A maker of IC package substrates moves panels between machines in sealed pods. Its aisles are full, and hand carrying jolts the pods. Its automation group needs an overhead hoist transport vehicle that runs on a ceiling track, fetches a pod from a port below, shields it in transit and sets it down. The group wants 60 a year, each with 3 m of track.

The vehicle works every shift in a clean room, so no electrical contact may rub along the track. If the hoist fails while the vehicle travels, the pod must not fall. People work nearby: they must see the pod, and touching the vehicle's front or rear must stop it. Ports use the SEMI E84 handshake.

The pod is lifted by eight conical sockets in its base, 205 and 268 mm either side of its centre across the track and 265 mm either side along it. The ceiling takes M12 anchors, with its main supports 1,200 mm apart.

This is a premium machine, where a stopped line costs more than good parts. The maker is a small machine builder with a few fitters. It cannot pay for hardened moulds.

| Need | Target or limit |
|---|---|
| Pod | 25 kg; 580 across, 700 along, 500 mm high |
| Lowering depth | at least 2.2 m |
| Speed, travel / hoist | at least 1.2 / 0.4 m/s |
| Free run on 3 m of track | at least 1.7 m |
| Vehicle in plan | at most 1,050 x 1,450 mm |
| Ceiling to lowest point, travelling | at most 1,800 mm |
| Empty vehicle | at most 140 kg |
| Sideways play at its foot, each way | at most 3 mm |
| Stop at track end | at most 1 g |
| Later curves | 1.5 m radius |
| Room at port | 70 mm under pod, 1,200 mm across |
| Supply | 48 V, 1,000 W |

# The design

**1. Loads that decide the vehicle**

I budget 123 kg for the vehicle, still to be weighed. With a pod, 148 kg hangs from the rail, or 1,452 N. The hoist lifts the pod and a carriage of about 21 kg: 46 × 9.81 = 451 N. The two bad cases are running into the track's end and losing the hoist in transit.

**2. One beam, held at two heights**

Two rails would need two levelled lines of hangers, and their lengths would differ in curves. I use one extruded beam with an 80 mm lower flange. Wheels run on top of the flange on both sides of an 8 mm web.

On a rigid chassis, wheels 500 mm apart would stand at asin(250/1,500) = 9.6° to a 1.5 m curve and scrub sideways all the way round. So there are two bogies on kingpins, whose stops allow 20°.

The wheels' centres are only 50 mm apart. On wheels alone, 1,452 N × 25 mm = 36 N m starts the vehicle rocking, which is 31 N at the cage's foot. Each bogie therefore has four guide rollers on the flange's edges and four on the web, 132 mm higher. With 0.1 mm of play at each roller, the foot moves 0.1 + 0.2/132 × 1,170 = 1.9 mm each way.

**3. Making one wheel grip**

Accelerating at 1 m/s² takes 148 N plus rolling drag. A 400 W servo giving 1.27 N m, through 10:1, gives about 11 N m at a 125 mm wheel, or 180 N, with a 260 N peak.

An empty vehicle puts 302 N on each wheel. At a friction of 0.6 that grips only 181 N, too little for the drive's peak. A second driven wheel would cure this but needs another servo and reducer. Instead, a sprung roller presses up under the flange beside the driven wheel. The spring gives 5 mm × 98 N/mm = 490 N, and the lever turns that into 490 × 36/58 = 304 N. About 250 N of it reaches the driven wheel, so the grip is 0.6 × 552 = 331 N.

Four milled lugs stand 2 mm over the flange in case an axle breaks.

**4. Lowering 2.5 m from a shallow body**

A telescopic mast would have to fold into the 460 mm or so between the pod and the lid, so 2.2 m would take at least five moving stages. Round rope would need about ten turns on a 100 mm drum and would walk sideways as it wound. I use four flat belts, 25 × 0.8 mm, that wind on themselves. The coil grows from 50 to 58 mm radius and holds π(58² − 50²)/0.8 = 3.4 m. That leaves 0.9 m, more than two turns, on the drum at full depth.

All four drums are keyed to one 20 mm shaft, so the carriage stays level. Their keyways are turned so that the coils match. The full coil needs 451 N × 0.058 m = 26.2 N m. A second, identical servo through 30:1 gives 33 N m. At 530°/s the carriage moves at 0.48 to 0.54 m/s.

**5. Reaching under the pod without moving it**

Arms hinged at the top would be swung open by the pod itself: 123 N on each, about 115 mm inboard of the hinge, is 14 N m that a lock would have to hold. I slide the arms flat, each on two wide miniature profile rails. One screw with opposite threads moves both, and it locks itself without a brake.

Closed claws reach to 185 mm from the centre. Opened by 147 mm they stand at 332 mm, clear of the pod's 290 mm side by 42 mm. The arms open only below the cage.

**6. Holding the pod when the hoist lets go**

A brake does not help if belts break. Four stainless pawls therefore swing under the claws, with cushions 2 mm below them. I estimate 1.8 kN in all for the fall, still to be tested. Each side's lock bolt then bears 900 N × 39/28 = 1.25 kN. A soft coupling makes the bolt take this load before the worm gear does. An 8 mm bolt, rated for 1.5 kN, would leave only a fifth in hand, which is too little over people's heads. The locks therefore have 10 mm bolts rated for 2.8 kN, more than twice the load.

The cage is slotted profile with clear panes. The rails that carry the load are screwed end-on through the posts with M8.

**7. Power and signals across moving joints**

- Two 750 W inductive pickups straddle a litz line, so no electrical contact rubs along the track.
- Copper cores in the rear belts feed the carriage through a slip ring inside the body, which avoids a separate cable reel.
- Bogie cables pass in slack loops to split grommets on the lid's seam.
- A safety controller cuts both servos and the 24 V motor supply. It reads the stop button, two scanners, the look-down sensor and the rubber edges. The bumpers, touch strips and drum speed sensor that section 10 asks for must join them.

**8. Making 60 a year**

- **Rail:** a custom extrusion, which gives the flange, web and head in one piece.
- **Bogie frames, shoulders and claws:** milled 6061, with bearing seats bored in one set-up.
- **Hoist webs, deck and flat plates:** cut from plate, then drilled and tapped.
- **Axles and kingpins:** turned.
- **Trays, walls and shrouds:** cut from 5052 sheet, with bends where needed.
- **Hull:** vacuum-formed ABS. Chins and skirts share one tool.
- **Drive box and gear guard:** sintered PA12, which needs no tool.
- **Bought:** servos, reducers, bearings, guides, belts, sensors and controllers.

**9. Assembly and service**

1. Build the hoist between its webs on the deck, then add trays, boards and stays.
2. Fit the kingpin housings and beams. Lower in the bogies and lock their nuts with tab washers.
3. Hang the carriage and level its belts at the anchors.
4. Raise the cage with its catches round the arms and bolt it to the deck.
5. Fit panes, walls, skirts, chins, bands and lids.
6. Run the vehicle on from the rail's end, then fit the end stops.

For service, each half of the lid slides off sideways with the bogie cables plugged in. Only the plug of its own safety edge is pulled.

**10. Check against the brief**

| Need | Verdict |
|---|---|
| Pod 25 kg and its size | Met: arms and cage leave 610 × 770 × 670 mm, the eight pads stand where the sockets do, and the hoist gives 33 N m for 26.2 N m. Pod corners pass the catch motors with 16 mm to spare when the pod hangs still; sway there is to be tested |
| Lowering depth | Met: 2.5 m, for 2.2 m |
| Speeds | Met on drive ratings: 1.5 m/s, and 0.48 m/s at the slowest, for 1.2 and 0.4 m/s |
| Free run | Met: 1.95 m, for 1.7 m |
| Plan | Met: 930 × 1,280 mm over the rubber edge, of 1,050 × 1,450 mm; the bumpers may bring the length up to 1,450 mm, no more |
| Depth below ceiling | Met: 1,624 mm of 1,800 mm. The M12 rods stand 1,200 mm apart, like the supports; the braces' anchors fall 336 mm from their rods, which the buyer has yet to allow |
| Mass | 123 kg estimated, without the bumpers and drum brake; to be weighed with them |
| Play at the foot | Not shown. The rollers' play takes 1.9 of the 3 mm; 0.12 mm more between the rows, from the rail's tolerance or the rollers' give, uses up the rest. That tolerance must be set, or the rollers made adjustable |
| End stop | 1.5² / (2 × 0.15) = 7.5 m/s², or 0.76 g at even force; to be tested |
| Curves | Swivel met. The two roller rows want paths (75² − 65²)/3,000 = 0.47 mm apart, but have 0.2 mm of play. Both need the same spacing along the rail; then to be tested |
| Port room | Met: the claws reach 36 mm below the pad tips, of 70 mm, and the open arms need under 1,100 mm, of 1,200 mm |
| Supply | Met, with room for losses: hoisting takes up to 244 W at the belts, travel 270 W at the wheel, and the 24 V converter gives at most 150 W. That leaves 1,000 − 664 = 336 W for losses and the drum brake |
| Pod held if the hoist fails | To be tested. On paper a caught fall puts 1.25 kN on each lock, rated for 2.8 kN, and up to 75 N m on each guide carriage, rated for about 120 N m |
| Stop on touch | Missed above and below the edge; the rest is to be tested. The edge feels only at its own height; the scanners only look ahead. Each end needs a clear bumper on safety switches from the cage's foot to the lid's top, open before the scanner and the stop button, within the (1,450 − 1,280)/2 = 85 mm that the plan limit leaves. Any higher it would strike the rail's end stops, so the bogies' fronts need touch strips instead. How the bumpers hang and leave the lamps in view, and how the strips' leads leave the bogies, is still to be worked out. At the drive's 260 N peak a loaded vehicle needs 148 × 1.5²/(2 × 260) = 0.64 m to stop, far more than those 85 mm, so the scanners must slow it before it touches anyone |
| Pod in view, E84 | View met by clear panes. The optical port link moves with a gripper arm, so its sight of the port through the whole transfer is to be tested |
| Every-shift wear, particles, jolts to the pod | To be tested |
| Cost | Not costed |

These weak spots stay open:

- The pawls hold the claws; nothing stands under the pod itself. They protect it only when it is home in the cage. Below that, a failed reducer would drop the load on anyone at the port, so the drum shaft needs a spring-applied brake of its own, which takes room and power. A speed sensor on that shaft must trip it, as the servo's encoder would not see the drum run away. The brake's torque, supply and place are still to be worked out: beyond the shaft's left end sits the braking resistor.
- A caught fall puts up to about 450 N × 166 mm = 75 N m on each guide carriage, which must be proved. A narrow carriage is rated for about 58 N m, so I use the wide ones of the same height, rated for about 120 N m.
- The travel load's inertia is large for the servo, so ramps must be gentle. How gentle has to be calculated from its rotor's inertia.
- No switch detects a slack belt; the controller watches hoist torque, which stays the same while the other three carry the load. Each belt needs a slack switch.
- The CAN and sensor plugs on the catch board fit each other's headers. They need headers of different kinds; until then they are checked before first power-up and whenever they have been unplugged.

I have yet to put the bumpers, touch strips, slack switches, new headers, evened roller rows and drum brake with its speed sensor into the model that follows. I won't release it until all of them are in.

design.py (build123d, millimetres) builds the pieces and their assembly, and ends with product, the parts list, where each made piece names the folder of its shop programs. Its other words: bodies: what moves as one, the first standing still; joins: how the copies of a body hold; joints: a tree, each at 0 in the pose drawn; stops: copies that meet at the end of a range; loops: pins that close a linkage; couples: gears, screws, belts and cables; springs: their two ends; cables: drawn only; order: each copy with the way it comes from, and how far; show: about six seconds of the product at work; stands: false if it is held, hung or bolted down; mounted: what a wall, door or bench holds; along: threaded on before the wire is fixed; carries: the load of its use; yearly: how many are made in a year; spec: the ratings, loads, sizes and flows of such a product; drives: what moves each axis; tools: tool points with their payload. Part 1 of 4:

FILE: design.py
"""Overhead hoist transport vehicle for panel pods, on a length of its monorail.

X runs across the rail, Y along it; heights count from the bottom of the cage.
"""

import math
from collections import defaultdict

from build123d import *


# ---------------------------------------------------------------- sizes

PITCH = {3: 0.5, 4: 0.7, 5: 0.8, 6: 1, 8: 1.25, 10: 1.5, 12: 1.75}  # ISO 261 coarse threads
CLEAR = {3: 3.4, 4: 4.5, 5: 5.5, 6: 6.6, 8: 9, 10: 11, 12: 13.5}  # ISO 273 clearance holes
LEAD_IN = 0.5
KEY_W, KEY_SEAT, KEY_WAY = 6, 6.5, 12.8  # DIN 6885 on a 20 shaft: width, floor and roof from the axis
KEY_SHORT, KEY_LONG, KEY_SLOT = 20, 32, 6.05  # a hub's keyway is 6 D10
SHAFT_D = 20
HUB_BORE = SHAFT_D + 0.02

# Cage
CAGE_W, CAGE_L, CAGE_H = 900, 850, 830
BAR, BAR_BORE = 30, 6.8  # profile 30 x 30, slot 8
SLOT_W, SLOT_LIP, SLOT_ROOM, SLOT_KNEE, SLOT_DEEP = 8.2, 2.2, 16.5, 4.6, 9
CAP_T = 2
POST_X, POST_Y = (CAGE_W - BAR) / 2, (CAGE_L - BAR) / 2
END_SPAN, SIDE_SPAN = CAGE_W - 2 * BAR, CAGE_L - 2 * BAR
BAY = (CAGE_H - CAP_T - 3 * BAR) / 2  # clear height between two rails
LEVELS = [CAP_T + BAR / 2 + k * (BAY + BAR) for k in range(3)]
BOLTED_LEVELS, CORE_THREAD, POST_WASHER_T = {"Side": LEVELS[0], "End": LEVELS[2]}, 24, 2  # the rails that carry load are screwed end-on through the posts
GUSSET, GUSSET_W, GUSSET_T, GUSSET_BOLT, GUSSET_EYE = 30, 20, 4, 18, 11
HOLDER_W, HOLDER_H, HOLDER_EYE = 28, 16, 9
PANE_T, PANE_GAP, PANE_LUG = 2, 1, 4
PANEL_WASHER_D, PANEL_WASHER_T = 12, 1  # captive on every screw that bears on a pane or a cover
SLOT_NUT = (0.6, 6.4)  # how deep its thread begins and ends under the profile's face

# Drop catches, behind the cage's lower rim
CATCH_X, CATCH_Z, CATCH_SWING = 400, 20, 90
RIM_X, RIM_Z = CAGE_W / 2 - BAR - CATCH_X, CAP_T + BAR - CATCH_Z  # the rim's inner top edge, from the axis
SPINDLE_D, SPINDLE_FRONT, SPINDLE_REAR, CROSS_PIN = 16, 269, 327, 5
PAWL_T, PAWL_HUB, PAWL_REACH, PAWL_SEAT, PAWL_Y = 12, 12, 47, 2, 262
CUSHION_X, CUSHION_D, CUSHION_H = -39, 15, 10
SECTOR_Y, SECTOR_R, SECTOR_EDGE, LOCK_HOLE = -60, 38, 8, 10.5
PIVOT_W, LOCK_W, TAB_T, PAWL_GAP, BUSH_SEAT = 16, 20, 8, 1.2, 18.01
PIVOT_Y = PAWL_Y - (PAWL_T + PIVOT_W) / 2 - PAWL_GAP
LOCK_FACE = SECTOR_Y + PAWL_T / 2 + PAWL_GAP
LOCK_Y = LOCK_FACE + LOCK_W / 2
LOCK_AT, LOCK_BOLT, LOCK_NOSE, LOCK_STROKE, SOLENOID_D, SOLENOID_L = (-28, -2), 10, 16, 8, 25, 45
CATCH_EYES, EYE_PROUD = ((4, 14.5), (9, -13.5)), 0.5  # sensors for shut and open
WORM_Y, WORM_PLATE, WORM_SHAFT = 355, 5, 18
COUPLING_D, COUPLING_L, COUPLING_HUB = 30, 35, 11
WORM_HOLES = [(x, z) for x in (-35, 13) for z in (-15, 15)]

# Body: its outline runs round four corner centres; r counts outward from them
CORNER_X, CORNER_Y = 175, 350
DECK_Z, DECK_T, DECK_R = CAGE_H, 10, 214
DECK_TOP = DECK_Z + DECK_T
DECK_BOLTS = (-350, -250, 250, 350)
WALL_R, WALL_T, WALL_Z, WALL_JOINT = 247, 2, 884, 330
NOSE_TOP, PANEL_TOP = 1018, 1000
BAND_R, BAND_T, BAND_Z, BAND_H, BAND_GAP, BAND_END = 280, 3, 934.5, 65, 108, 320
BUFFER_D, BUFFER_L, BUFFER_STUD = 15, BAND_R - BAND_T - WALL_R, 6
BLUE_T, BLUE_TOP, BLUE_FLOOR, BLUE_SEAM, SKIRT_Z = 3, 897, 770, 428, 833
BLUE_KNEE, BLUE_WAIST = (246.7, 876), (201, 805)
BLUE = [(247.9, BLUE_TOP + 1), (*BLUE_KNEE, 8), (*BLUE_WAIST, 40), (157, BLUE_FLOOR, 20), (0, BLUE_FLOOR)]  # inner face: r, z, radius
FASCIA_T, FASCIA_Z, FASCIA_END, GLUE_LINE = 2, (808, 871), 465, 0.15
FASCIA_OUT = BLUE_T + GLUE_LINE + FASCIA_T
LID_T, LID_Z, LID_TOP = 3, 968, 1029
LID_KNEE, LID_LIP = (266, 1023), (273, LID_Z - 1)
LID = [(0, LID_TOP), (232, LID_TOP, 60), (*LID_KNEE, 12), LID_LIP]  # inner face
EDGE_R, EDGE_Z, EDGE_SOCKET, EDGE_PLUG_L = 290, (969, 999), (65, 945), 14  # the rubber rim round the lid is a safety edge
LID_SCREWS, LID_SEAM, LID_NECK = (-250, 0, 250), 0.25, 44
LID_PORTS, LID_PORT_D = {-1: 130, 1: 95}, 24  # on the seam, for the cables from the left and from the right
STAY_T, STAY_W, STAY_FOOT, STAY_EYE, STAY_X = 4, 50, 185, 12, 140
STAY_LOW, STAY_HIGH, STAY_BOLT = 891, 985, 15
LAMP_XS, LAMP_RISE, LAMP_HOLE = (-30, -10, 10, 30), 26, 8.3
CORNER_LAMP, CORNER_LAMP_ANGLE, CORNER_LAMP_RISE = (55, 40, 6), 32, 45
AERIAL_Y, AERIAL_HOLE = 490, 12.5
CHIN_POSTS = ((-160, 480), (160, 480))
SHELF_Z, SHELF_T, SHELF_POST, SHELF_W = 900, 3, (60, 550), 90
SCANNER_Y, SCANNER_D, SCANNER_H, SCANNER_BOLT = 600, 56, 37, 14
BUTTON_X, BUTTON_HOLE, COLLAR_T = -84, 22.3, 1  # the sounder at the front, the stop button at the rear

# Electrics
TRAY_Y, TRAY_L, TRAY_W, TRAY_T, MOUNT_H = 420, 440, 120, 4, 15
TRAY_MOUNTS = [(x, y) for x in (-210, 210) for y in (-50, 50)]
TRAY_ROW, TRAY_PITCH, TRAY_HOLES = 40, 20, 21
BOARD_T, BOARD_W, BOARD_LIFT, BOARD_EDGE = 1.6, 96, 10, 10
NODE_L, POWER_L = 100, 160
UNITS = {"Main controller": (140, 45), "Safety controller": (60, 70), "Radio": (60, 22), "Servo drive": (100, 35), "Converter": (60, 36), "Contactor": (60, 52)}  # length, height
EAR_T, MOUNT_STUD, POST_STUD = 3, 10, 8
TRAY_Z = DECK_TOP + MOUNT_H
TRAY_TOP = TRAY_Z + TRAY_T
FRONT_TRAY = {"Main controller": -140, "Catch board": 0, "Safety controller": 100, "Radio": 180}
REAR_TRAY = {"Power board": -130, "Servo drive": 0, "Converter": 100, "Contactor": 180}
BOARDS = {"Catch board": NODE_L, "Grip board": NODE_L, "Power board": POWER_L}
FUSE_X, FUSE_Y, FUSE_PEG, PLUG_PEG, PEG_AT = 8, 20, 2.4, 3, (8.02, 3.175)  # pegs of ATO fuse holders and of Mega-Fit headers
PLUGS = {"front pickup": (-50, -40), "rear pickup": (-30, 40), "drives": (30, -40), "converter": (30, 40)}  # on the power board
PLUGS |= {"supply": (24, 40), "stop": (42, 22), "bus": (8, 40), "link": (-15, 40), "left arm": (-17, 41), "grip": (-44, 0), "right arm": (-44, -20)}  # on the catch and grip boards
PLUGS |= {(side, k): (side * (5 + 7.5 * k), -40) for side in (-1, 1) for k in range(4)}  # a catch's motor, its two sensors and its lock; the gripper's two sensors
PROBE_L, EYE_L, EYE_T, PANEL_BARREL, SOCKET_ROW = 60, 30, 11, 18, 20
LOOK_DOWN, LOOK_DOWN_BOLT = (56, 28, 20), 36  # inside the cage's rear rim, where it sees all that lies under the load

# Track
RAIL_L, RAIL_Y, RAIL_Z, RAIL_H = 3000, 300, 1160, 180
FLANGE_W, FLANGE_T, RAIL_WEB, HEAD_W, HEAD_T = 80, 20, 8, 60, 14
TREAD_Z = RAIL_Z + FLANGE_T
HANGERS, HANGER_T, HANGER_BOLT = (-1200, 0, 1200), 12, 20
ROD_L, ROD_X, ROD_TAIL = 300, 70, 16
BRACE_W, BRACE_T, BRACE_KNEE, BRACE_RISE = 40, 6, 35, ROD_L - ROD_TAIL - HANGER_T
LINE_X, LINE_DROPS, LINE_BOLT, LINE_FLANGE = -132, (90, 30), 10, 6  # the litz line and its return, under the hangers
END_STOP_W, END_STOP_T, END_STOP_BOLTS = 60, 15, (FLANGE_T / 2, RAIL_H - 9)
ABSORBER_STROKE, ABSORBER_D, ABSORBER_L, ABSORBER_THREAD, ABSORBER_NOSE = 150, 38, 200, 33, 30
ABSORBER_DROP, ABSORBER_ROD, ABSORBER_BUTTON, ABSORBER_NUT = 39.5, 10, 12, 6.5

# Bogies
BOGIE_Y, SWIVEL = 250, 20
BASE_Z, BASE_T, BASE_HALF, GROOVE = 1113, 15, 95, 2
BASE_TOP = BASE_Z + BASE_T
WHEEL_D, WHEEL_W, WHEEL_X, RIM_D, HUB_SINK, WASHER_T = 125, 28, 11, 105, 8, 1.5
TYRE_GIVE = 0.2  # under the vehicle's weight
AXLE_Z = TREAD_Z + WHEEL_D / 2 - TYRE_GIVE
CHEEK_X, CHEEK_T, CHEEK_W, CHEEK_LIP, CHEEK_BOLT = 46, 40, 70, 4, 22
CHEEK_OUT, CHEEK_MID, CHEEK_FOOT = CHEEK_X + CHEEK_T, CHEEK_X + CHEEK_T / 2, BASE_TOP - GROOVE - AXLE_Z
AXLE_BEARING = (20, 27, 42, 12)  # 6004: bore, inner ring, outside, width
AXLE_SEATS = (CHEEK_X + CHEEK_LIP, CHEEK_OUT - AXLE_BEARING[3])
AXLE_START, WHEEL_KEY, DRIVE_KEY, DRIVE_END = WHEEL_X + HUB_SINK + 0.5, 36, 127, 152
CAP_PLATE, CAP_PITCH, PILOT_D = 6, 54, 36
LUG_T, LUG_FINGER, LUG_TIP, LUG_GAP, LUG_BOLTS, LUG_BOLT_DROP = 25, 13, 22, 2, (54, 78), 35
ROLLER_D, ROLLER_H, ROLLER_Y, ROLLER_PLAY = 50, 20, 65, 0.1
ROLLER_X = (FLANGE_W + ROLLER_D) / 2 + ROLLER_PLAY
ROLLER_POST = RAIL_Z - BASE_TOP + GROOVE
UPPER_X, UPPER_Y, UPPER_T, UPPER_BOLT_X = (RAIL_WEB + ROLLER_D) / 2 + ROLLER_PLAY, 75, 15, 56  # a second row of rollers, high on the web, takes the roll
PINCH_D, PINCH_L, PINCH_X, PINCH_Y, PINCH_PIVOT, PINCH_PIN = 30, 20, 12, 61, -36, 6
PINCH_Z = RAIL_Z - BASE_TOP - PINCH_D / 2
LEVER_W, LEVER_H, LEVER_SWING = 20, 16, 1.8
PINCH_FORK_W, PINCH_FLOOR, PINCH_BOLT = 40, PINCH_Z - LEVER_H / 2 - 0.25, 26
SPRING_D, SPRING_FREE, SPRING_FITTED, SPRING_SEAT, SPRING_POCKET = 20, 25, 20, 1, 20.5  # ISO 10243
SPRING_FOOT = PINCH_Z - LEVER_H / 2 + SPRING_SEAT - SPRING_FITTED
KINGPIN_D, KINGPIN_HEAD, KINGPIN_HEAD_T, KINGPIN_PCD, KINGPIN_END = 36, 66, 8, 52, 960
KING_BEARING, KING_Z = (30, 39, 55, 26), 973  # a pair of 7006
LOCK_NUT_H, TAB_WASHER_T, TAB_SLOT, TAB_FLOOR = 7, 1.25, 5.2, 12.3  # DIN 981 KM6 on DIN 5406 MB6
STOP_PIN_D, STOP_PIN_L, STOP_PIN_ROOT, STOP_PIN_Z = 8, 28, 6, 1009.5
PAD_PLAY, PAD_FLOOR, M6_WASHER = 0.6, 13.5, 1.6
PICKUP_BOLT, PICKUP_H = 35, 147
SHROUD_T, SHROUD_X, SHROUD_Z, SHROUD_LEAN, SHROUD_SCREWS = 1.5, -216, (1075, 1238), 5, (-160, 25)
BOX_X, BOX_TOP, BOX_HALF, BOX_T, BOX_SCREWS, BOX_PORT = (100, 245), 1284, 50, 2.5, (25, 110), (210, 28)
BRACKET_T, BRACKET_X, BRACKET_BOLT, BRACKET_DRIVE = 5, 235, (112, 30), 66
TRAVEL_REDUCER = dict(side=72, thick=70, pitch=CAP_PITCH, bolt=5, reach=85, pilot=PILOT_D - 0.4)
UNIT_D, UNIT_PILOT, UNIT_PCD, UNIT_T, UNIT_SET = 100, 62, 78, 7, 24  # UCFC204
HOIST_REDUCER = dict(side=100, thick=78, pitch=76, bolt=6, reach=105, pilot=UNIT_PILOT - 0.04)
TRAVEL_RATIO, HOIST_RATIO = 10, 30
SERVO_SIDE, SERVO_L, SERVO_PCD, SERVO_PILOT, SERVO_SHAFT, SERVO_FLANGE = 60, 135, 70, 50, 14, 8  # 400 W servo face

# Hoist
STROKE = 2500
CORE_R, COIL_R, DRUM_R, BELT_W, BELT_T = 50, 58, 65, 25, 0.8
DRUM_GAP, DRUM_HALF, DRUM_HUB, DRUM_KEY, DRUM_SET, DRUM_FLAT, DRUM_CLAMP_L = 13, 16, 28, 10, 22, 43, 20
DRUM_Y, DRUM_Z = COIL_R, 910
FRONT_BELT_X, REAR_BELT_X, BELT_Y = 190, 138, 220
BELTS = [(s * x, y) for x, y in ((FRONT_BELT_X, -BELT_Y), (REAR_BELT_X, BELT_Y)) for s in (1, -1)]
# Each drum's key is turned so that its belt leaves with as many wraps as the others; the carriage then stays level.
FRONT_CLOCK, REAR_CLOCK = -82, 122
REELS = [(x, -math.copysign(1, x), FRONT_CLOCK if y < 0 else REAR_CLOCK) for x, y in BELTS]  # place, way of the hub, angle of the key
RING_X, RING_FOOT, RING_FOOT_T, RING_SET, RING_ENDS, LEAD_AT = -52, 46, 4, 23, (-18, 28), (-45.5, 16)
WEB_X, WEB_T, WEB_HALF, WEB_BOLTS = 250, 15, 318, (-290, -100, 100, 290)
WEB_MID = WEB_X + WEB_T / 2
SHAFT_ENDS = (-WEB_X - 4, 335)
HOIST_KEY = WEB_X + WEB_T + HOIST_REDUCER["thick"] / 2
UNIT_BOLTS = [(a * UNIT_PCD / 2, b * UNIT_PCD / 2) for a, b in ((1, 0), (0, 1), (-1, 0), (0, -1))]
BEAM_Z, BEAM_OFF = 1000, 50
HOUSING_T, HOUSING_D, HOUSING_BOLT, RETAINER_T, RETAINER_PITCH = 12, 68, 32, 3, 52
IDLER_D, IDLER_L, IDLER_Y, IDLER_Z, IDLER_POST_T, IDLER_BOLTS = 44, 32, 196, 905, 20, (15, 37)
IDLER_POST_X = (FRONT_BELT_X + REAR_BELT_X) / 2
DOCKS, HOME_EYES = ((90, -120), (-90, 120)), ((-75, -45), (-105, -45))
DOCK_D = 20

# Carriage and arms
PLATE_Z, PLATE_T, PLATE_X, PLATE_Y = 798, 5, 235, 296
ANCHOR_Z, ANCHOR_W, ANCHOR_T, ANCHOR_H, ANCHOR_EYE, CLAMP_T, CLAMP_H = 816, 44, 15, 56, (17, 49), 5, 30
LEDGE_Z, LOOP_PIN_D, LOOP_PIN_L, BELT_SQUEEZE, BELT_TIP = 42, 8, 30, 0.2, ANCHOR_H + 6
LOOP_AT = ((LOOP_PIN_D + BELT_T) / 2, LEDGE_Z - LOOP_PIN_D / 2 - BELT_T)
ANCHOR_BOLT = (ANCHOR_T - BELT_T) / 2
ANCHORS = [(x, y, math.copysign(1, y)) for x, y in BELTS]
COVER_T, COVER_X, COVER_Z, COVER_LIP, COVER_SCREWS, COVER_SCREW_Y = 1.5, 213, 746.5, 245, (-140, 0, 140), 290
BELLY_POSTS = [(x, y) for x in (-160, 160) for y in (-120, 120)]
NODE_AT, FEED_HOLE = (-60, -110), (-45, -35)
GRIP, GRIP_OVERRUN = 150, 3  # the arms halt on their sensors, this far short of their stops
ARM_Y, LEG_X, LEG_W, LEG_D, LEG_WALL = 265, 352, 40, 30, 2
LEG_IN, LEG_OUT = LEG_X - LEG_W / 2, LEG_X + LEG_W / 2
LEG_Z, LEG_TOP, SPIGOT_L, SPIGOT_PLAY, SPIGOT_R = 52, 708, 50, 0.35, 1.5
LEG_SCREWS = (670, 695)
FOOT_SCREWS = [(LEG_X + x, z) for x in (-9, 9) for z in (66, 88)]
GUIDE_L, GUIDE_X, GUIDE_H, GUIDE_W, GUIDE_PITCH, GUIDE_ROW = 230, 120, 16, 42, 40, 11.5  # wide miniature 15 guide
GUIDE_HOLES = [(GUIDE_PITCH * (k - 2.5), s * GUIDE_ROW) for k in range(6) for s in (-1, 1)]
BLOCK_X, BLOCK_L, BLOCK_W, BLOCK_THREAD, BLOCK_SINK = 195, 73.8, 60, 4.5, 1  # its screws' heads lie sunk in the plate, under the guide cover
BLOCK_HOLES = [(x, y) for x in (-17.5, 17.5) for y in (-22.5, 22.5)]
SHOULDER_TOP, SHOULDER_Z, SHOULDER_R = PLATE_Z - GUIDE_H, 756, 45
TIE_T, TIE_X, TIE_BOLTS = 6, (215, 285), (230, 270)
CROSS_Z, CROSS_H, CROSS_T, CROSS_BOLT = 192, 40, 15, 11
CLAW_TIP, CLAW_T, PAD_XS, PAD_D, PAD_H = 185, 18, (205, 268), 36, 18
TAG_T, SEAT_Y, SEAT_Z, BEAM_EYE, EYE_PITCH = 3, 85, 110, (317, 77), 24
LINK_X, LINK_Z, LINK_W, LINK_H, LINK_T, LINK_OFF = 372, 74, 48, 48, 20, 50
LINK_BOLTS = [(378, LINK_Z + z) for z in (-14, 14)]
SCREW_Z, SCREW_D, SCREW_LEAD, NUT_X, NUT_L, NUT_D, NUT_FLANGE, NUT_BOLT = 777, 12, 3, 23, 20, 18, 7, 12.5
FORK_W, FORK_TOP, FORK_BOLT, FORK_BUFFER_Z = 32, 10, 10, -15
GRIP_EYES = [(-x, -12.5) for x in (NUT_X + 2, NUT_X + NUT_L + GRIP - GRIP_OVERRUN - 2)]  # over the left fork: closed, open
GRIP_EYE_Z = SCREW_Z + FORK_TOP + 0.8
SCREW_BLOCK_X, SCREW_BLOCK_T, SCREW_BLOCK_BOLTS = NUT_X + NUT_L + NUT_FLANGE + GRIP, 15, (-22, 63)
SCREW_BEARING, SCREW_SEAT, MOTOR_WALL, MOTOR_PCD = (8, 12.5, 22, 7), 10, 5, 28  # 608
GEAR_M, GEAR_TEETH, GEAR_W, GEAR_HUB, GEAR_BACKLASH, GEAR_X = 1, 36, 8, 7, 0.1, 215.5
GEAR_CENTRES = GEAR_M * GEAR_TEETH
GUARD_R, GUARD_EAR, GUARD_BOLT_X, GUARD_BOLTS = 19.8, 5, 225, (-28.5, GEAR_CENTRES + 28.5)

GRIP_MOTOR_L, SCREW_SHOULDER = 96, SCREW_BLOCK_X + SCREW_SEAT - SCREW_BEARING[3]


# ---------------------------------------------------------------- features

X, Y, Z = Vector(1, 0, 0), Vector(0, 1, 0), Vector(0, 0, 1)
CUT, KEEP = Mode.SUBTRACT, Mode.INTERSECT
SIDES = (1, -1)
FRONT = Plane((0, 0, 0), x_dir=X, z_dir=-Y)  # sketches in x and z


def seat(at, way=Z, x=None):
    return Location(Plane(at, x_dir=x, z_dir=way))


def square(pitch):
    return [(a * pitch / 2, b * pitch / 2) for a in SIDES for b in SIDES]


def block(xs, ys, zs, mode=Mode.ADD):
    with Locations((min(xs), min(ys), min(zs))):
        Box(*(abs(b - a) for a, b in (xs, ys, zs)), align=Align.MIN, mode=mode)


def boss(d, at, way, length, mode=Mode.ADD):
    with Locations(seat(at, way)):
        Cylinder(d / 2, length, align=(Align.CENTER, Align.CENTER, Align.MIN), mode=mode)


def holes(d, points, way, depth):
    """Holes into the face that looks along way."""
    with Locations(*[seat(p, way) for p in points]):
        Cylinder(d / 2, depth, align=(Align.CENTER, Align.CENTER, Align.MAX), mode=CUT)


def blind_threads(size, points, way, depth):
    holes(size, points, way, depth)
    holes(size - PITCH[size], points, way, depth + 3 * PITCH[size])


def blind_bore(d, at, way, depth):
    """A reamed hole that ends in the drill's point."""
    holes(d, [at], way, depth)
    with Locations(seat(Vector(at) - way * depth, -way)):
        Cone(d / 2, 0, 0.3 * d, align=(Align.CENTER, Align.CENTER, Align.MIN), mode=CUT)


def lead_in(d, at, way, size=LEAD_IN):
    with Locations(seat(at, way)):
        Cone(d / 2, d / 2 + size, size, align=(Align.CENTER, Align.CENTER, Align.MAX), mode=CUT)


def outline(corners):
    """A sketch through corners (u, v) or (u, v, radius)."""
    with BuildSketch() as sketch:
        Polygon(*[c[:2] for c in corners], align=None)
        for u, v, radius in (c for c in corners if len(c) > 2):
            fillet(sketch.vertices().sort_by_distance((u, v, 0))[0], radius)
    return sketch.sketch


def wall(corners, thickness):
    """The section of an even wall that lies to the left of the line through corners."""
    points = [Vector(*c[:2]) for c in corners]
    lefts = [Z.cross(b - a).normalized() for a, b in zip(points, points[1:])]
    other = []
    for corner, point, a, b in zip(corners, points, [lefts[0], *lefts], [*lefts, lefts[-1]]):
        moved = point + (a + b) * (thickness / (1 + a.dot(b)))
        other.append((moved.X, moved.Y, *(r - math.copysign(thickness, a.cross(b).Z) for r in corner[2:])))
    return outline([*corners, *other[::-1]])


def prism(sketch, plane, start, end, mode=Mode.ADD):
    extrude(plane.offset(start) * sketch, amount=end - start, dir=plane.z_dir, mode=mode)


def rounded(xs, ys, radius):
    return outline([(xs[0], ys[0], radius), (xs[1], ys[0], radius), (xs[1], ys[1], radius), (xs[0], ys[1], radius)])


def windows(rows, plane, start, end, radius=10):
    """Windows given by middle, width and height."""
    for u, v, w, h in rows:
        prism(rounded((u - w / 2, u + w / 2), (v - h / 2, v + h / 2), radius), plane, start, end, CUT)


def turned(corners, mode=Mode.ADD):
    """A body about z from the corners (r, z) of its half section."""
    revolve(FRONT * outline(corners), Axis.Z, mode=mode)


def hexagon(across, start, end, mode=Mode.ADD):
    with BuildSketch() as flats:
        RegularPolygon(across / 2, 6, major_radius=False)
    prism(flats.sketch, Plane.XY, start, end, mode)


def key_seat(middle, length, clock=0):
    """A closed keyway in a shaft along z, open toward +x or turned from there by clock."""
    with BuildSketch() as slot:
        with Locations((0, middle)):
            SlotOverall(length, KEY_W, rotation=90)
    prism(slot.sketch, Plane.YZ.rotated((0, 0, clock)), KEY_SEAT, SHAFT_D, CUT)


def key_way(start, end):
    block((0, KEY_WAY), (-KEY_SLOT / 2, KEY_SLOT / 2), (start, end), CUT)


def round_the_body(section, flat=None):
    """A section (r, z) carried round the front right quarter of the body; flat closes the middle between two heights."""
    side = Plane((CORNER_X, -CORNER_Y, 0), x_dir=X, z_dir=-Y) * section
    nose = Plane((CORNER_X, -CORNER_Y, 0), x_dir=-Y, z_dir=-X) * section
    with BuildPart() as quarter:
        extrude(side, amount=CORNER_Y, dir=Y)
        revolve(nose, Axis((CORNER_X, -CORNER_Y, 0), Z), 90)
        extrude(nose, amount=CORNER_X, dir=-X)
        if flat:
            block((0, CORNER_X), (-CORNER_Y, 0), flat)
    return quarter.part


def on_slope(rise, out=0):
    """(r, z) on the chin's slope, rise up from its waist and out from its inner face; then the way the slope looks."""
    along = (Vector(*BLUE_KNEE) - Vector(*BLUE_WAIST)).normalized()
    normal = along.cross(Z)
    point = Vector(*BLUE_WAIST) + along * rise + normal * out
    return (point.X, point.Y), (normal.X, normal.Y)


def lamp_seats(out):
    (r, z), (away, up) = on_slope(LAMP_RISE, out)
    return [(x, -CORNER_Y - r, z) for x in LAMP_XS], Vector(0, -away, up)


def corner_lamp_seat(side, out):
    (r, z), (away, up) = on_slope(CORNER_LAMP_RISE, out)
    way = (-Y).rotate(Axis.Z, side * CORNER_LAMP_ANGLE)
    return Vector(side * CORNER_X, -CORNER_Y, z) + way * r, way * away + Z * up


# Where the eight stays stand: the point from which r counts, and the way outward
STAYS = [(Vector(s * STAY_X, e * CORNER_Y, 0), Y * e) for e in SIDES for s in SIDES] + [(Vector(s * CORNER_X, e * WALL_JOINT, 0), X * s) for e in SIDES for s in SIDES]


# ---------------------------------------------------------------- track


def rail_section():
    a, w, h = FLANGE_W / 2, RAIL_WEB / 2, HEAD_W / 2
    half = [(a, 0, 1), (a, FLANGE_T, 1), (w, FLANGE_T, 4), (w, RAIL_H - HEAD_T, 4), (h, RAIL_H - HEAD_T, 2), (h, RAIL_H, 2)]
    with BuildSketch() as section:
        add(outline([*half, *((-u, v, r) for u, v, r in half[::-1])]))
        with Locations((-21.5, FLANGE_T / 2), (21.5, FLANGE_T / 2)):
            RectangleRounded(25, 8, 2, mode=CUT)
    return section.sketch


def make_rail():
    with BuildPart() as rail:
        prism(rail_section(), FRONT, -RAIL_L / 2, RAIL_L / 2)
        holes(8, [(s * HANGER_BOLT, y, RAIL_H) for y in HANGERS for s in SIDES], Z, HEAD_T)
        for s in SIDES:
            blind_threads(10, [(0, s * RAIL_L / 2, z) for z in END_STOP_BOLTS], Y * s, 23)
    return rail.part


def make_line_holder():
    with BuildPart() as holder:
        with BuildSketch(FRONT):
            Rectangle(34, LINE_FLANGE, align=(Align.CENTER, Align.MAX))
            Rectangle(5, LINE_DROPS[0], align=(Align.CENTER, Align.MAX))
            with Locations(*[(0, -drop) for drop in LINE_DROPS]):
                Circle(8.5)
                Circle(5.5, mode=CUT)
        extrude(amount=RAIL_L / 2, both=True)
        holes(CLEAR[6], [(s * LINE_BOLT, y, 0) for y in HANGERS for s in SIDES], Z, LINE_FLANGE)
    return holder.part


def make_hanger_plate():
    with BuildPart() as plate:
        prism(outline([(LINE_X - 22, -16, 6), (-ROD_X - 15, -30, 20), (ROD_X + 22, -30, 8), (ROD_X + 22, 30, 8), (-ROD_X - 15, 30, 20), (LINE_X - 22, 16, 6)]), Plane.XY, 0, HANGER_T)
        holes(CLEAR[12], [(s * ROD_X, 0, HANGER_T) for s in SIDES], Z, HANGER_T)
        holes(CLEAR[8], [(s * HANGER_BOLT, 0, HANGER_T) for s in SIDES], Z, HANGER_T)
        holes(CLEAR[6], [(LINE_X + s * LINE_BOLT, 0, HANGER_T) for s in SIDES], Z, HANGER_T)
    return plate.part


def make_brace():  # from a hanger rod up to the ceiling, at 45 degrees
    rise, r = BRACE_RISE - BRACE_T, BRACE_T
    anchor = 2 * BRACE_KNEE + rise
    with BuildPart() as brace:
        prism(wall([(-BRACE_W / 2, 0), (BRACE_KNEE, 0, 2 * r), (BRACE_KNEE + rise, rise, r), (anchor + BRACE_W / 2, rise)], BRACE_T), FRONT, -BRACE_W / 2, BRACE_W / 2)
        holes(CLEAR[12], [(0, 0, BRACE_T), (anchor, 0, BRACE_RISE)], Z, BRACE_T)
    return brace.part


def make_end_stop():  # a plate across the rail's end
    half = END_STOP_W / 2
    with BuildPart() as stop:
        prism(rounded((-half, half), (-ABSORBER_DROP - half, RAIL_H + 10), 12), FRONT, 0, END_STOP_T)
        holes(CLEAR[10], [(0, 0, z) for z in END_STOP_BOLTS], Y, END_STOP_T)
        holes(ABSORBER_THREAD + 0.5, [(0, 0, -ABSORBER_DROP)], Y, END_STOP_T)
    return stop.part


# ---------------------------------------------------------------- bogies


def kingpin_bolts(z):
    return [(x, y, z) for x, y in square(KINGPIN_PCD / math.sqrt(2))]


def make_bogie_base():
    with BuildPart() as base:
        half = [(-170, -BASE_HALF, 6), (95, -BASE_HALF, 10), (95, -45, 10), (130, -45, 10)]
        prism(outline([*half, *((u, -v, r) for u, v, r in half[::-1])]), Plane.XY, -BASE_T, 0)
        for s in SIDES:
            block((s * (CHEEK_X - 0.05), s * (CHEEK_OUT + 0.05)), (-BASE_HALF, BASE_HALF), (-GROOVE, 0), CUT)
        windows([(LINE_X, 0, 50, 46), *((-122, s * 68, 52, 32) for s in SIDES), (0, -PINCH_Y, 66, 36)], Plane.XY, -BASE_T, 0)
        holes(SPRING_POCKET, [(0, PINCH_Y, 0)], Z, -SPRING_FOOT)
        holes(5, [(PINCH_PIVOT, PINCH_Y + s * PINCH_BOLT, 0) for s in SIDES], Z, BASE_T)
        holes(KINGPIN_D + 0.01, [(0, 0, 0)], Z, BASE_T)
        lead_in(KINGPIN_D + 0.01, (0, 0, 0), Z)
        holes(6, kingpin_bolts(0), Z, BASE_T)
        holes(CLEAR[8], [(a * CHEEK_MID, b * CHEEK_BOLT, 0) for a in SIDES for b in SIDES], Z, BASE_T)
        holes(8, [(a * ROLLER_X, b * ROLLER_Y, 0) for a in SIDES for b in SIDES], Z, BASE_T)
        holes(CLEAR[6], [(LINE_X, s * PICKUP_BOLT, 0) for s in SIDES], Z, BASE_T)
        holes(CLEAR[5], [(BRACKET_BOLT[0], s * BRACKET_BOLT[1], 0) for s in SIDES], Z, BASE_T)
        for s in SIDES:
            blind_threads(4, [(x, s * BASE_HALF, -BASE_T / 2) for x in SHROUD_SCREWS], Y * s, 9)
    return base.part


def make_cheek():
    """About the axle, which runs along x from the middle of the rail."""
    with BuildPart() as cheek:
        half = CHEEK_W / 2
        prism(outline([(-half, CHEEK_FOOT), (half, CHEEK_FOOT), (half, half, 6), (-half, half, 6)]), Plane.YZ, CHEEK_X, CHEEK_OUT)
        windows([(0, -66, 46, 42)], Plane.YZ, CHEEK_X + 10, CHEEK_OUT)
        holes(AXLE_BEARING[2] + 0.01, [(CHEEK_OUT, 0, 0)], X, CHEEK_T - CHEEK_LIP)
        lead_in(AXLE_BEARING[2] + 0.01, (CHEEK_OUT, 0, 0), X)
        holes(PILOT_D, [(CHEEK_OUT, 0, 0)], X, CHEEK_T)
        blind_threads(5, [(CHEEK_OUT, y, z) for y, z in square(CAP_PITCH)], X, 16)
        blind_threads(8, [(CHEEK_MID, s * CHEEK_BOLT, CHEEK_FOOT) for s in SIDES], -Z, 20)
        blind_threads(6, [(x, half, -LUG_BOLT_DROP) for x in LUG_BOLTS], Y, 12)
        blind_threads(8, [(UPPER_BOLT_X, s * CHEEK_BOLT, half) for s in SIDES], Z, 17)
    return cheek.part


def make_bearing_cap():
    with BuildPart() as cap:
        with BuildSketch():
            RectangleRounded(CHEEK_W, CHEEK_W, 6)
            Circle(PILOT_D / 2, mode=CUT)
            with Locations(*square(CAP_PITCH)):
                Circle(CLEAR[5] / 2, mode=CUT)
        extrude(amount=CAP_PLATE)
    return cap.part


def make_arrest_lug():  # its finger stands just over the rail's flange, in case an axle breaks
    y, low, top = CHEEK_W / 2, TREAD_Z + LUG_GAP - AXLE_Z, 11 - LUG_BOLT_DROP
    side = [(LUG_TIP, low, 2), (50, low), (56, -54, 6), (CHEEK_OUT, -54, 3), (CHEEK_OUT, top, 3), (CHEEK_X, top), (CHEEK_X, -44, 6), (LUG_TIP, -44, 2)]
    with BuildPart() as lug:
        prism(outline(side), FRONT, -y - LUG_T, -y)
        block((0, CHEEK_X), (y, y + LUG_T - LUG_FINGER), (low, top), CUT)  # room for the wheel
        holes(CLEAR[6], [(x, y + LUG_T, -LUG_BOLT_DROP) for x in LUG_BOLTS], Y, LUG_T)
    return lug.part


def make_roller_arm():  # lies on a cheek and reaches round its wheel to the rail's web
    half = [(CHEEK_X - 2, UPPER_Y - 15, 8), (UPPER_X - 12, UPPER_Y - 15, 6), (UPPER_X - 12, UPPER_Y + 13, 8), (50, UPPER_Y + 13, 10), (UPPER_BOLT_X + 14, CHEEK_W / 2, 20)]
    with BuildPart() as arm:
        prism(outline([*((u, -v, r) for u, v, r in half), *half[::-1]]), Plane.XY, 0, UPPER_T)
        holes(CLEAR[8], [(UPPER_BOLT_X, s * CHEEK_BOLT, UPPER_T) for s in SIDES], Z, UPPER_T)
        holes(8, [(UPPER_X, s * UPPER_Y, UPPER_T) for s in SIDES], Z, UPPER_T)
    return arm.part


def make_pinch_fork():
    a, w = LEVER_H / 2, PINCH_FORK_W / 2
    with BuildPart() as fork:
        prism(rounded((-a, a), (-PINCH_BOLT - 6, PINCH_BOLT + 6), 3), Plane.XY, 0, PINCH_FLOOR)
        for s in SIDES:
            block((-a, a), (s * (LEVER_W / 2 + 0.2), s * w), (PINCH_FLOOR, PINCH_Z + a))
        holes(PINCH_PIN - 0.02, [(0, w, PINCH_Z)], Y, PINCH_FORK_W)
        holes(CLEAR[5], [(0, s * PINCH_BOLT, PINCH_FLOOR) for s in SIDES], Z, PINCH_FLOOR)
    return fork.part


def make_pinch_lever():
    """On its roller's axis, from over the spring. Off the rail, its heel stops on the fork's floor."""
    h, pad = LEVER_H / 2, SPRING_POCKET / 2 + 3
    half = [(PINCH_PIVOT - h, -LEVER_W / 2), (-20, -LEVER_W / 2, 8), (-10, -pad, 8), (PINCH_X, -pad, 2)]
    with BuildPart() as lever:
        prism(outline([*half, *((u, -v, *r) for u, v, *r in half[::-1])]), Plane.XY, -h, h)
        holes(SPRING_POCKET, [(0, 0, -h)], -Z, SPRING_SEAT)
        holes(PINCH_PIN + 0.04, [(PINCH_PIVOT, LEVER_W / 2, 0)], Y, LEVER_W)
        blind_threads(8, [(PINCH_X, 0, 0)], X, 17)
    return lever.part


def axle(end, keys):
    r, c = SHAFT_D / 2, LEAD_IN
    inner, outer = AXLE_SEATS[0] + AXLE_BEARING[3], AXLE_SEATS[1]
    with BuildPart() as shaft:
        turned([(0, AXLE_START), (r - c, AXLE_START), (r, AXLE_START + c), (r, inner), (12.5, inner), (12.5, outer), (r, outer), (r, end - c), (r - c, end), (0, end)])
        blind_threads(6, [(0, 0, AXLE_START)], -Z, 14)
        for middle, length in keys:
            key_seat(middle, length)
    return shaft.part


def make_axle():
    return axle(CHEEK_OUT + 2, [(WHEEL_KEY, KEY_SHORT)])


def make_drive_axle():
    return axle(DRIVE_END, [(WHEEL_KEY, KEY_SHORT), (DRIVE_KEY, KEY_LONG)])


def make_wheel_hub():
    r, c, nose = HUB_BORE / 2, LEAD_IN, AXLE_SEATS[0] - WHEEL_X
    with BuildPart() as hub:
        turned([(r, HUB_SINK), (17, HUB_SINK), (17, 0), (RIM_D / 2, 0), (RIM_D / 2, WHEEL_W), (15, WHEEL_W, 1), (15, nose), (r + c, nose), (r, nose - c)])
        with PolarLocations(35, 6, 30):
            Cylinder(11, 2 * nose, mode=CUT)
        key_way(HUB_SINK, nose)
    return hub.part


def make_tyre():
    with BuildPart() as tyre:
        r = RIM_D / 2 + 0.03
        turned([(r, 0), (WHEEL_D / 2, 0, 2), (WHEEL_D / 2, WHEEL_W, 2), (r, WHEEL_W)])
    return tyre.part


def make_roller_post():
    with BuildPart() as post:
        turned([(4.2, 0), (9.5, 0), (10, 0.5), (10, ROLLER_POST - 4), (7, ROLLER_POST - 1), (7, ROLLER_POST), (4.2, ROLLER_POST)])
    return post.part


def make_kingpin():
    """From the underside of its head."""
    r, s, c = KINGPIN_D / 2 - 0.04, KING_BEARING[0] / 2, LEAD_IN
    shoulder, end, relief = KING_Z + KING_BEARING[3] - BASE_TOP, KINGPIN_END - BASE_TOP, KING_Z - BASE_TOP - 1.5
    head = [(KINGPIN_HEAD / 2, 0), (KINGPIN_HEAD / 2, KINGPIN_HEAD_T - c), (KINGPIN_HEAD / 2 - c, KINGPIN_HEAD_T), (0, KINGPIN_HEAD_T)]
    with BuildPart() as pin:
        turned([(0, end), (s - 1.2, end), (s, end + 1.2), (s, relief), (s - 1.2, relief), (s - 1.2, relief + 3), (s, relief + 3), (s, shoulder), (r - c, shoulder), (r, shoulder + c), (r, 0), *head])
        holes(CLEAR[6], kingpin_bolts(KINGPIN_HEAD_T), Z, KINGPIN_HEAD_T)
        blind_threads(6, [(0, 0, KINGPIN_HEAD_T)], Z, 12)
        blind_bore(STOP_PIN_D - 0.02, (KINGPIN_D / 2, 0, STOP_PIN_Z - BASE_TOP), X, KINGPIN_D / 2 - STOP_PIN_ROOT + 1)
        prism(rounded((-TAB_SLOT / 2, TAB_SLOT / 2), (end - 5, relief + 5), 2.5), Plane.YZ, TAB_FLOOR, s, CUT)  # for the tab washer
    return pin.part


def make_uplift_pad():  # keeps the bogie from rising under the rail
    h = RAIL_Z - PAD_PLAY - BASE_TOP - KINGPIN_HEAD_T
    with BuildPart() as pad:
        turned([(CLEAR[6] / 2, 0), (16, 0), (16, h - 2), (14, h), (6.5, h), (6.5, PAD_FLOOR), (CLEAR[6] / 2, PAD_FLOOR)])
    return pad.part


def make_front_shroud():
    """One of two angles that lean round the pickup, from the top of the bogie's base."""
    low, high = (z - BASE_TOP for z in SHROUD_Z)
    lean, y, r = math.radians(SHROUD_LEAN), BASE_HALF + SHROUD_T, 4.5
    leaning = Plane((SHROUD_X, 0, low), x_dir=(math.cos(lean), 0, -math.sin(lean)), z_dir=(math.sin(lean), 0, math.cos(lean)))
    step = RAIL_Z - 8 - BASE_TOP
    with BuildPart() as shroud:
        prism(wall([(0, -0.25), (0, -y, r), (300, -y)], SHROUD_T), leaning, -40, 220)
        prism(outline([(-250, low), (44, low, 6), (44, step, 4), (-48, step, 6), (-48, high, 6), (-250, high)]), FRONT, -2 * y, 2 * y, KEEP)
        holes(CLEAR[4], [(x, -y, -BASE_T / 2) for x in SHROUD_SCREWS], -Y, SHROUD_T)
    return shroud.part


def make_rear_shroud():
    return mirror(make_front_shroud(), Plane.XZ)


def ears(length):
    """The two screw holes of an electrical unit, across its corners."""
    return [(s * (length / 2 - BOARD_EDGE), s * TRAY_ROW) for s in SIDES]


def make_drive_bracket():
    with BuildPart() as bracket:
        prism(wall([(BOX_X[0] - 2, 0), (BRACKET_X, 0, 2.5 * BRACKET_T), (BRACKET_X, 122)], BRACKET_T), FRONT, -46, 46)
        holes(5, [(BRACKET_BOLT[0], s * BRACKET_BOLT[1], BRACKET_T) for s in SIDES], Z, BRACKET_T)
        holes(4, [(BRACKET_X, 0, z) for z in BOX_SCREWS] + [(BRACKET_X, v, BRACKET_DRIVE + u) for u, v in ears(UNITS["Servo drive"][0])], X, BRACKET_T)
        windows([(160, 0, 40, 56)], Plane.XY, 0, BRACKET_T)
    return bracket.part


def make_drive_box():
    """A hood that slides over the reducer and its servo drive; from the top of the bogie's base."""
    (left, right), top, neck = BOX_X, BOX_TOP - BASE_TOP, AXLE_Z - BASE_TOP
    with BuildPart() as box:
        for inset, mode in ((0, Mode.ADD), (BOX_T, CUT)):
            with BuildPart(mode=mode) as shell:
                side = [(left, 0.5), (right - inset, 0.5), (right - inset, top - inset, 12 - inset), (left, top - inset)]
                prism(outline(side), FRONT, inset - BOX_HALF, BOX_HALF - inset)
                fillet([e for e in shell.edges() if abs(e.center().Y) > 40 and e.center().X > left + 1 and e.center().Z > 1], 4 - inset)
        for z in BOX_SCREWS:
            boss(12, (BRACKET_X, 0, z), X, right - BRACKET_X - 1)
        holes(CLEAR[4], [(right, 0, z) for z in BOX_SCREWS], X, 12)
        prism(rounded((left - 20, 162), (neck - 39, neck + 32), 8), FRONT, -BOX_HALF, -40, CUT)  # the reducer's neck
        holes(LID_PORT_D, [(BOX_PORT[0], BOX_HALF, BOX_PORT[1])], Y, BOX_T)
    return box.part


# ---------------------------------------------------------------- deck and hoist


def stay_feet(z):
    return [base + way * STAY_FOOT + way.cross(Z) * s * STAY_BOLT + Z * z for base, way in STAYS for s in SIDES]


def idler_bolts(x, y):
    return [(math.copysign(IDLER_POST_X, x), math.copysign(IDLER_Y - u, y)) for u in IDLER_BOLTS]


def make_deck():
    def top(points):
        return [(x, y, DECK_T) for x, y in points]

    with BuildPart() as deck:
        with BuildSketch():
            RectangleRounded(2 * (CORNER_X + DECK_R), 2 * (CORNER_Y + DECK_R), DECK_R)
        extrude(amount=DECK_T)
        windows([(0, s * 257, 180, 220) for s in SIDES] + [(s * 325, 0, 86, 570) for s in SIDES], Plane.XY, 0, DECK_T, 20)
        windows([(s * 180, 0, 110, 290) for s in SIDES] + [(a * 168, b * 305, 110, 96) for a in SIDES for b in SIDES], Plane.XY, 0, DECK_T, 20)
        windows([(0, s * 468, 270, 70) for s in SIDES] + [(0, s * 540, 94, 110) for s in SIDES], Plane.XY, 0, DECK_T, 15)
        windows([(a * 305, b * 345, 50, 80) for a in SIDES for b in SIDES], Plane.XY, 0, DECK_T, 15)
        windows([(x, y + 2.5 * s, 70, 48) for x, y, s in ANCHORS], Plane.XY, 0, DECK_T, 5)
        holes(CLEAR[6], top((x, s * POST_Y) for x in DECK_BOLTS for s in SIDES), Z, DECK_T)
        holes(CLEAR[6], top((s * WEB_MID, y) for y in WEB_BOLTS for s in SIDES), Z, DECK_T)
        holes(CLEAR[6], top(p for belt in BELTS for p in idler_bolts(*belt)), Z, DECK_T)
        holes(8, top(DOCKS), Z, DECK_T)
        holes(12, top(HOME_EYES), Z, DECK_T)
        holes(5, stay_feet(DECK_T), Z, DECK_T)
        small = [*((x, TRAY_Y + y) for x, y in TRAY_MOUNTS), *CHIN_POSTS, *((s * SHELF_POST[0], SHELF_POST[1]) for s in SIDES)]
        holes(4, top((x, s * y) for x, y in small for s in SIDES) + top((RING_X, DRUM_Y + s * RING_FOOT) for s in SIDES), Z, DECK_T)
    return deck.part


BEAM_YS = [a * BOGIE_Y + b * BEAM_OFF for a in SIDES for b in SIDES]


def make_hoist_web():
    h, z, t = LID_TOP - DECK_TOP, DRUM_Z - DECK_TOP, WEB_T / 2
    with BuildPart() as web:
        prism(rounded((-WEB_HALF, WEB_HALF), (0, h), 4), Plane.YZ, -t, t)
        windows([(-231, 80, 132, 100), (-80, 97, 130, 134), (211, 80, 172, 100), (75, 148, 150, 40)], Plane.YZ, -t, t, 16)
        holes(UNIT_PILOT + 0.02, [(t, DRUM_Y, z)], X, WEB_T)  # one bore centres the bearing from inside and the reducer from outside
        holes(10, [(t, DRUM_Y + u, z + v) for u, v in UNIT_BOLTS], X, WEB_T)
        holes(6, [(t, DRUM_Y + u, z + v) for u, v in square(HOIST_REDUCER["pitch"])], X, WEB_T)
        holes(CLEAR[8], [(t, y, BEAM_Z - DECK_TOP) for y in BEAM_YS], X, WEB_T)
        blind_threads(6, [(0, y, 0) for y in WEB_BOLTS], -Z, 17)
        blind_threads(4, [(0, y, h) for y in LID_SCREWS], Z, 11)
    return web.part


def bar(length):
    """A length of slotted profile along z."""
    face, floor = BAR / 2, SLOT_ROOM / 2 - (SLOT_DEEP - SLOT_KNEE)
    half = [(face, SLOT_W / 2), (face - SLOT_LIP, SLOT_W / 2), (face - SLOT_LIP, SLOT_ROOM / 2), (face - SLOT_KNEE, SLOT_ROOM / 2), (face - SLOT_DEEP, floor)]
    slot = outline([*((u, -v) for u, v in half[::-1]), *half])
    with BuildPart() as profile:
        with BuildSketch():
            RectangleRounded(BAR, BAR, 2)
            with PolarLocations(0, 4):
                add(slot, mode=CUT)
            Circle(BAR_BORE / 2, mode=CUT)
            with Locations(*square(23.2)):
                Circle(2, mode=CUT)
        extrude(amount=length / 2, both=True)
    return profile.part


def tapped_bar(length):
    with BuildPart() as beam:
        add(bar(length))
        for s in SIDES:
            holes(8, [(0, 0, s * length / 2)], Z * s, CORE_THREAD)
    return beam.part


def make_deck_beam():
    return tapped_bar(2 * WEB_X)


def make_kingpin_housing():
    """From its underside. The notch in the rim stops the swivel."""
    top, floor, seat_d = BEAM_Z + BAR / 2 - KING_Z, STOP_PIN_Z - 5 - KING_Z, KING_BEARING[2] + 0.01
    swing, w = math.radians(SWIVEL), STOP_PIN_D / 2
    flank = [(r * math.cos(swing) - w * math.sin(swing), r * math.sin(swing) + w * math.cos(swing)) for r in (10, 45)]
    with BuildPart() as housing:
        prism(rounded((-42, 42), (-BEAM_OFF - 12, BEAM_OFF + 12), 8), Plane.XY, 0, HOUSING_T)
        boss(HOUSING_D, (0, 0, 0), Z, top)
        holes(seat_d, [(0, 0, 0)], -Z, KING_BEARING[3])
        lead_in(seat_d, (0, 0, 0), -Z)
        holes(48, [(0, 0, 0)], -Z, top)
        prism(outline([*((u, -v) for u, v in flank), *flank[::-1]]), Plane.XY, floor, top, CUT)
        holes(CLEAR[6], [(a * HOUSING_BOLT, b * BEAM_OFF, 0) for a in SIDES for b in SIDES], -Z, HOUSING_T)
        blind_threads(4, [(x, y, 0) for x, y in square(RETAINER_PITCH)], -Z, 8)
    return housing.part


def make_bearing_retainer():
    with BuildPart() as retainer:
        with BuildSketch():
            RectangleRounded(68, 68, 8)
            Circle(25, mode=CUT)
            with Locations(*square(RETAINER_PITCH)):
                Circle(CLEAR[4] / 2, mode=CUT)
        extrude(amount=RETAINER_T)
    return retainer.part

def make_drum_shaft():
    (a, b), r = SHAFT_ENDS, SHAFT_D / 2
    with BuildPart() as shaft:
        turned([(0, a), (r - 1, a), (r, a + 1), (r, b - 1), (r - 1, b), (0, b)])
        for middle, clock in [*((x + way * DRUM_KEY, clock) for x, way, clock in REELS), (RING_X, 0), (HOIST_KEY, 0)]:
            key_seat(middle, KEY_LONG, clock)
    return shaft.part


def make_drum():
    r, c = HUB_BORE / 2, LEAD_IN
    with BuildPart() as drum:
        rim = [(DRUM_R, -DRUM_HALF), (DRUM_R, -DRUM_GAP), (CORE_R, -DRUM_GAP), (CORE_R, DRUM_GAP), (DRUM_R, DRUM_GAP), (DRUM_R, DRUM_HALF)]
        turned([(r, -DRUM_HALF), *rim, (20, DRUM_HALF, 1), (20, DRUM_HUB - c), (20 - c, DRUM_HUB), (r + c, DRUM_HUB), (r, DRUM_HUB - c)])
        with PolarLocations(34, 4, 45):
            Cylinder(10, 2 * DRUM_HALF, mode=CUT)
        key_way(-DRUM_HALF, DRUM_HUB)
        holes(6, [(20, 0, DRUM_SET)], X, 10)
        block((-CORE_R, -DRUM_FLAT), (-CORE_R, CORE_R), (-DRUM_GAP, DRUM_GAP), CUT)  # the belt's end is clamped on this flat, under two and a half dead wraps
        blind_threads(5, [(-DRUM_FLAT, 0, 0)], -X, 12)
        holes(3.5, [(LEAD_AT[0], s * LEAD_AT[1], DRUM_HALF) for s in SIDES], Z, DRUM_HALF - DRUM_GAP)  # the belt's copper cores leave here, ahead of the clamp
    return drum.part


def make_drum_clamp():
    with BuildPart() as clamp:
        prism(rounded((-BELT_W / 2, BELT_W / 2), (-DRUM_CLAMP_L / 2, DRUM_CLAMP_L / 2), 2), Plane.XY, 0, CLAMP_T)
        holes(CLEAR[5], [(0, 0, CLAMP_T)], Z, CLAMP_T)
        lead_in(CLEAR[5], (0, 0, CLAMP_T), Z, 2.85)  # ISO 10642 M5
    return clamp.part


def make_idler_post():
    z, t = IDLER_Z - DECK_TOP, IDLER_POST_T / 2
    with BuildPart() as post:
        prism(outline([(4, 0), (48, 0), (48, 26, 10), (12, z + 12, 8), (-12, z + 12, 8), (-12, z - 12, 8), (4, z - 28, 8)]), Plane.YZ, -t, t)
        holes(8, [(t, 0, z)], X, IDLER_POST_T)
        blind_threads(6, [(0, y, 0) for y in IDLER_BOLTS], -Z, 17)
    return post.part


def make_docking_pin():
    r, collar = DOCK_D / 2 - 0.1, DOCK_D / 2 + 4
    with BuildPart() as pin:
        turned([(0, -55), (1, -55), (r, -37), (r, -25), (collar - 0.5, -25), (collar, -24.5), (collar, 0), (3.1, 0), (3.1, 2.5), (4, 2.5), (4, 9), (3, 10), (0, 10)])
        holes(5.2, [(collar, 0, -12)], X, 2 * collar)  # for a tommy bar
    return pin.part


def make_tray():
    with BuildPart() as tray:
        with BuildSketch():
            RectangleRounded(TRAY_L, TRAY_W, 6)
            with GridLocations(105, 1, 4, 1):
                RectangleRounded(85, 50, 10, mode=CUT)
            with GridLocations(TRAY_PITCH, 2 * TRAY_ROW, TRAY_HOLES, 2):
                Circle(2, mode=CUT)
            with Locations(*TRAY_MOUNTS):
                Circle(CLEAR[4] / 2, mode=CUT)
        extrude(amount=TRAY_T)
    return tray.part


def board_holes(length):
    return [(a * (length / 2 - BOARD_EDGE), b * TRAY_ROW) for a in SIDES for b in SIDES]


def bare_board(length):
    with BuildPart() as board:
        with BuildSketch():
            Rectangle(length, BOARD_W)
            with Locations(*board_holes(length)):
                Circle(2.15, mode=CUT)
        extrude(amount=BOARD_T)
    return board.part


def make_catch_board():
    return bare_board(NODE_L)


def make_grip_board():
    return bare_board(NODE_L)


def make_power_board():
    plugs = [PLUGS[name] for name in ("front pickup", "rear pickup", "drives")]
    with BuildPart() as board:
        add(bare_board(POWER_L))
        with Locations(*[(x + s * PEG_AT[0], y + math.copysign(PEG_AT[1], y), BOARD_T) for x, y in plugs for s in SIDES]):
            Hole(PLUG_PEG / 2)
        with Locations(*[(FUSE_X, s * FUSE_Y, BOARD_T) for s in SIDES]):
            Hole(FUSE_PEG / 2)
    return board.part


# ---------------------------------------------------------------- covers, drawn where they sit at the front or on the right


def lid_ports(z):
    return [Vector(0, s * y, z) for y in LID_PORTS.values() for s in SIDES]


def make_top_cover():
    with BuildPart() as cover:
        add(round_the_body(wall(LID, LID_T), (LID_TOP, LID_TOP + LID_T)))
        mirror(about=Plane.XZ)
        block((LID_SEAM, 500), (-700, 700), (LID_Z, 1100), KEEP)
        holes(LID_NECK, [(0, s * BOGIE_Y, LID_TOP + LID_T) for s in SIDES], Z, LID_T)
        holes(LID_PORT_D, lid_ports(LID_TOP + LID_T), Z, LID_T)
        holes(CLEAR[5], [(WEB_MID, y, LID_TOP + LID_T) for y in LID_SCREWS], Z, LID_T)
    return cover.part


def make_safety_edge():
    """The outermost thing on the vehicle, 10 proud of the band and the scanner's shelf."""
    lean = math.atan2(LID_LIP[0] - LID_KNEE[0], LID_KNEE[1] - LID_LIP[1])
    low, high = ((LID_LIP[0] - (z - LID_LIP[1]) * math.tan(lean) + LID_T / math.cos(lean), z) for z in EDGE_Z)
    with BuildPart() as edge:
        add(round_the_body(outline([low, (EDGE_R, EDGE_Z[0], 3), (EDGE_R - 2, EDGE_Z[1], 7), high])))
        mirror(about=Plane.XZ)
        block((LID_SEAM, 500), (-700, 700), (LID_Z, 1100), KEEP)
    return edge.part


def make_chin():
    with BuildPart() as chin:
        add(round_the_body(wall(BLUE, BLUE_T)))
        mirror(about=Plane.YZ)
        block((-500, 500), (-700, -BLUE_SEAM - 0.5), (700, BLUE_TOP), KEEP)
        holes(LAMP_HOLE, *lamp_seats(BLUE_T), BLUE_T)
        for s in SIDES:
            at, way = corner_lamp_seat(s, BLUE_T + 1)
            holes(LAMP_HOLE, [at], way, BLUE_T + 2)
        holes(AERIAL_HOLE, [(0, -AERIAL_Y, BLUE_FLOOR)], Z, BLUE_T)
        holes(CLEAR[5], [(x, -y, BLUE_FLOOR) for x, y in CHIN_POSTS], Z, BLUE_T)
        holes(CLEAR[5], [(s * (STAY_X - STAY_EYE), -CORNER_Y - WALL_R - 6, STAY_LOW) for s in SIDES], -Y, 8)
    return chin.part


def make_skirt():
    with BuildPart() as skirt:
        add(round_the_body(wall(BLUE, BLUE_T)))
        mirror(about=Plane.XZ)
        block((0, 500), (0.5 - BLUE_SEAM, BLUE_SEAM - 0.5), (SKIRT_Z, BLUE_TOP), KEEP)
        holes(CLEAR[5], [(CORNER_X + WALL_R + 6, s * (WALL_JOINT - STAY_EYE), STAY_LOW) for s in SIDES], X, 8)
    return skirt.part


def fascia_line():
    return [on_slope(rise, BLUE_T + GLUE_LINE)[0] for rise in (100, -10)]


def make_fascia():
    with BuildPart() as fascia:
        add(round_the_body(wall(fascia_line(), FASCIA_T)))
        mirror(about=Plane.YZ)
        block((-500, 500), (-700, -FASCIA_END), FASCIA_Z, KEEP)
        holes(LAMP_HOLE, *lamp_seats(FASCIA_OUT), FASCIA_T)
        for s in SIDES:
            at, way = corner_lamp_seat(s, FASCIA_OUT + 1)
            holes(LAMP_HOLE, [at], way, FASCIA_T + 2)
    return fascia.part


def make_white_band():
    x, y = CORNER_X + BAND_R, CORNER_Y + BAND_R
    with BuildPart() as band:
        prism(wall([(BAND_GAP, -y), (x, -y, BAND_R), (x, -BAND_END)], BAND_T), Plane.XY, -BAND_H / 2, BAND_H / 2)
        holes(CLEAR[4], [(STAY_X + STAY_EYE, -y, 0)], -Y, BAND_T)
        holes(CLEAR[4], [(x, -WALL_JOINT - STAY_EYE, 0)], X, BAND_T)
    return band.part
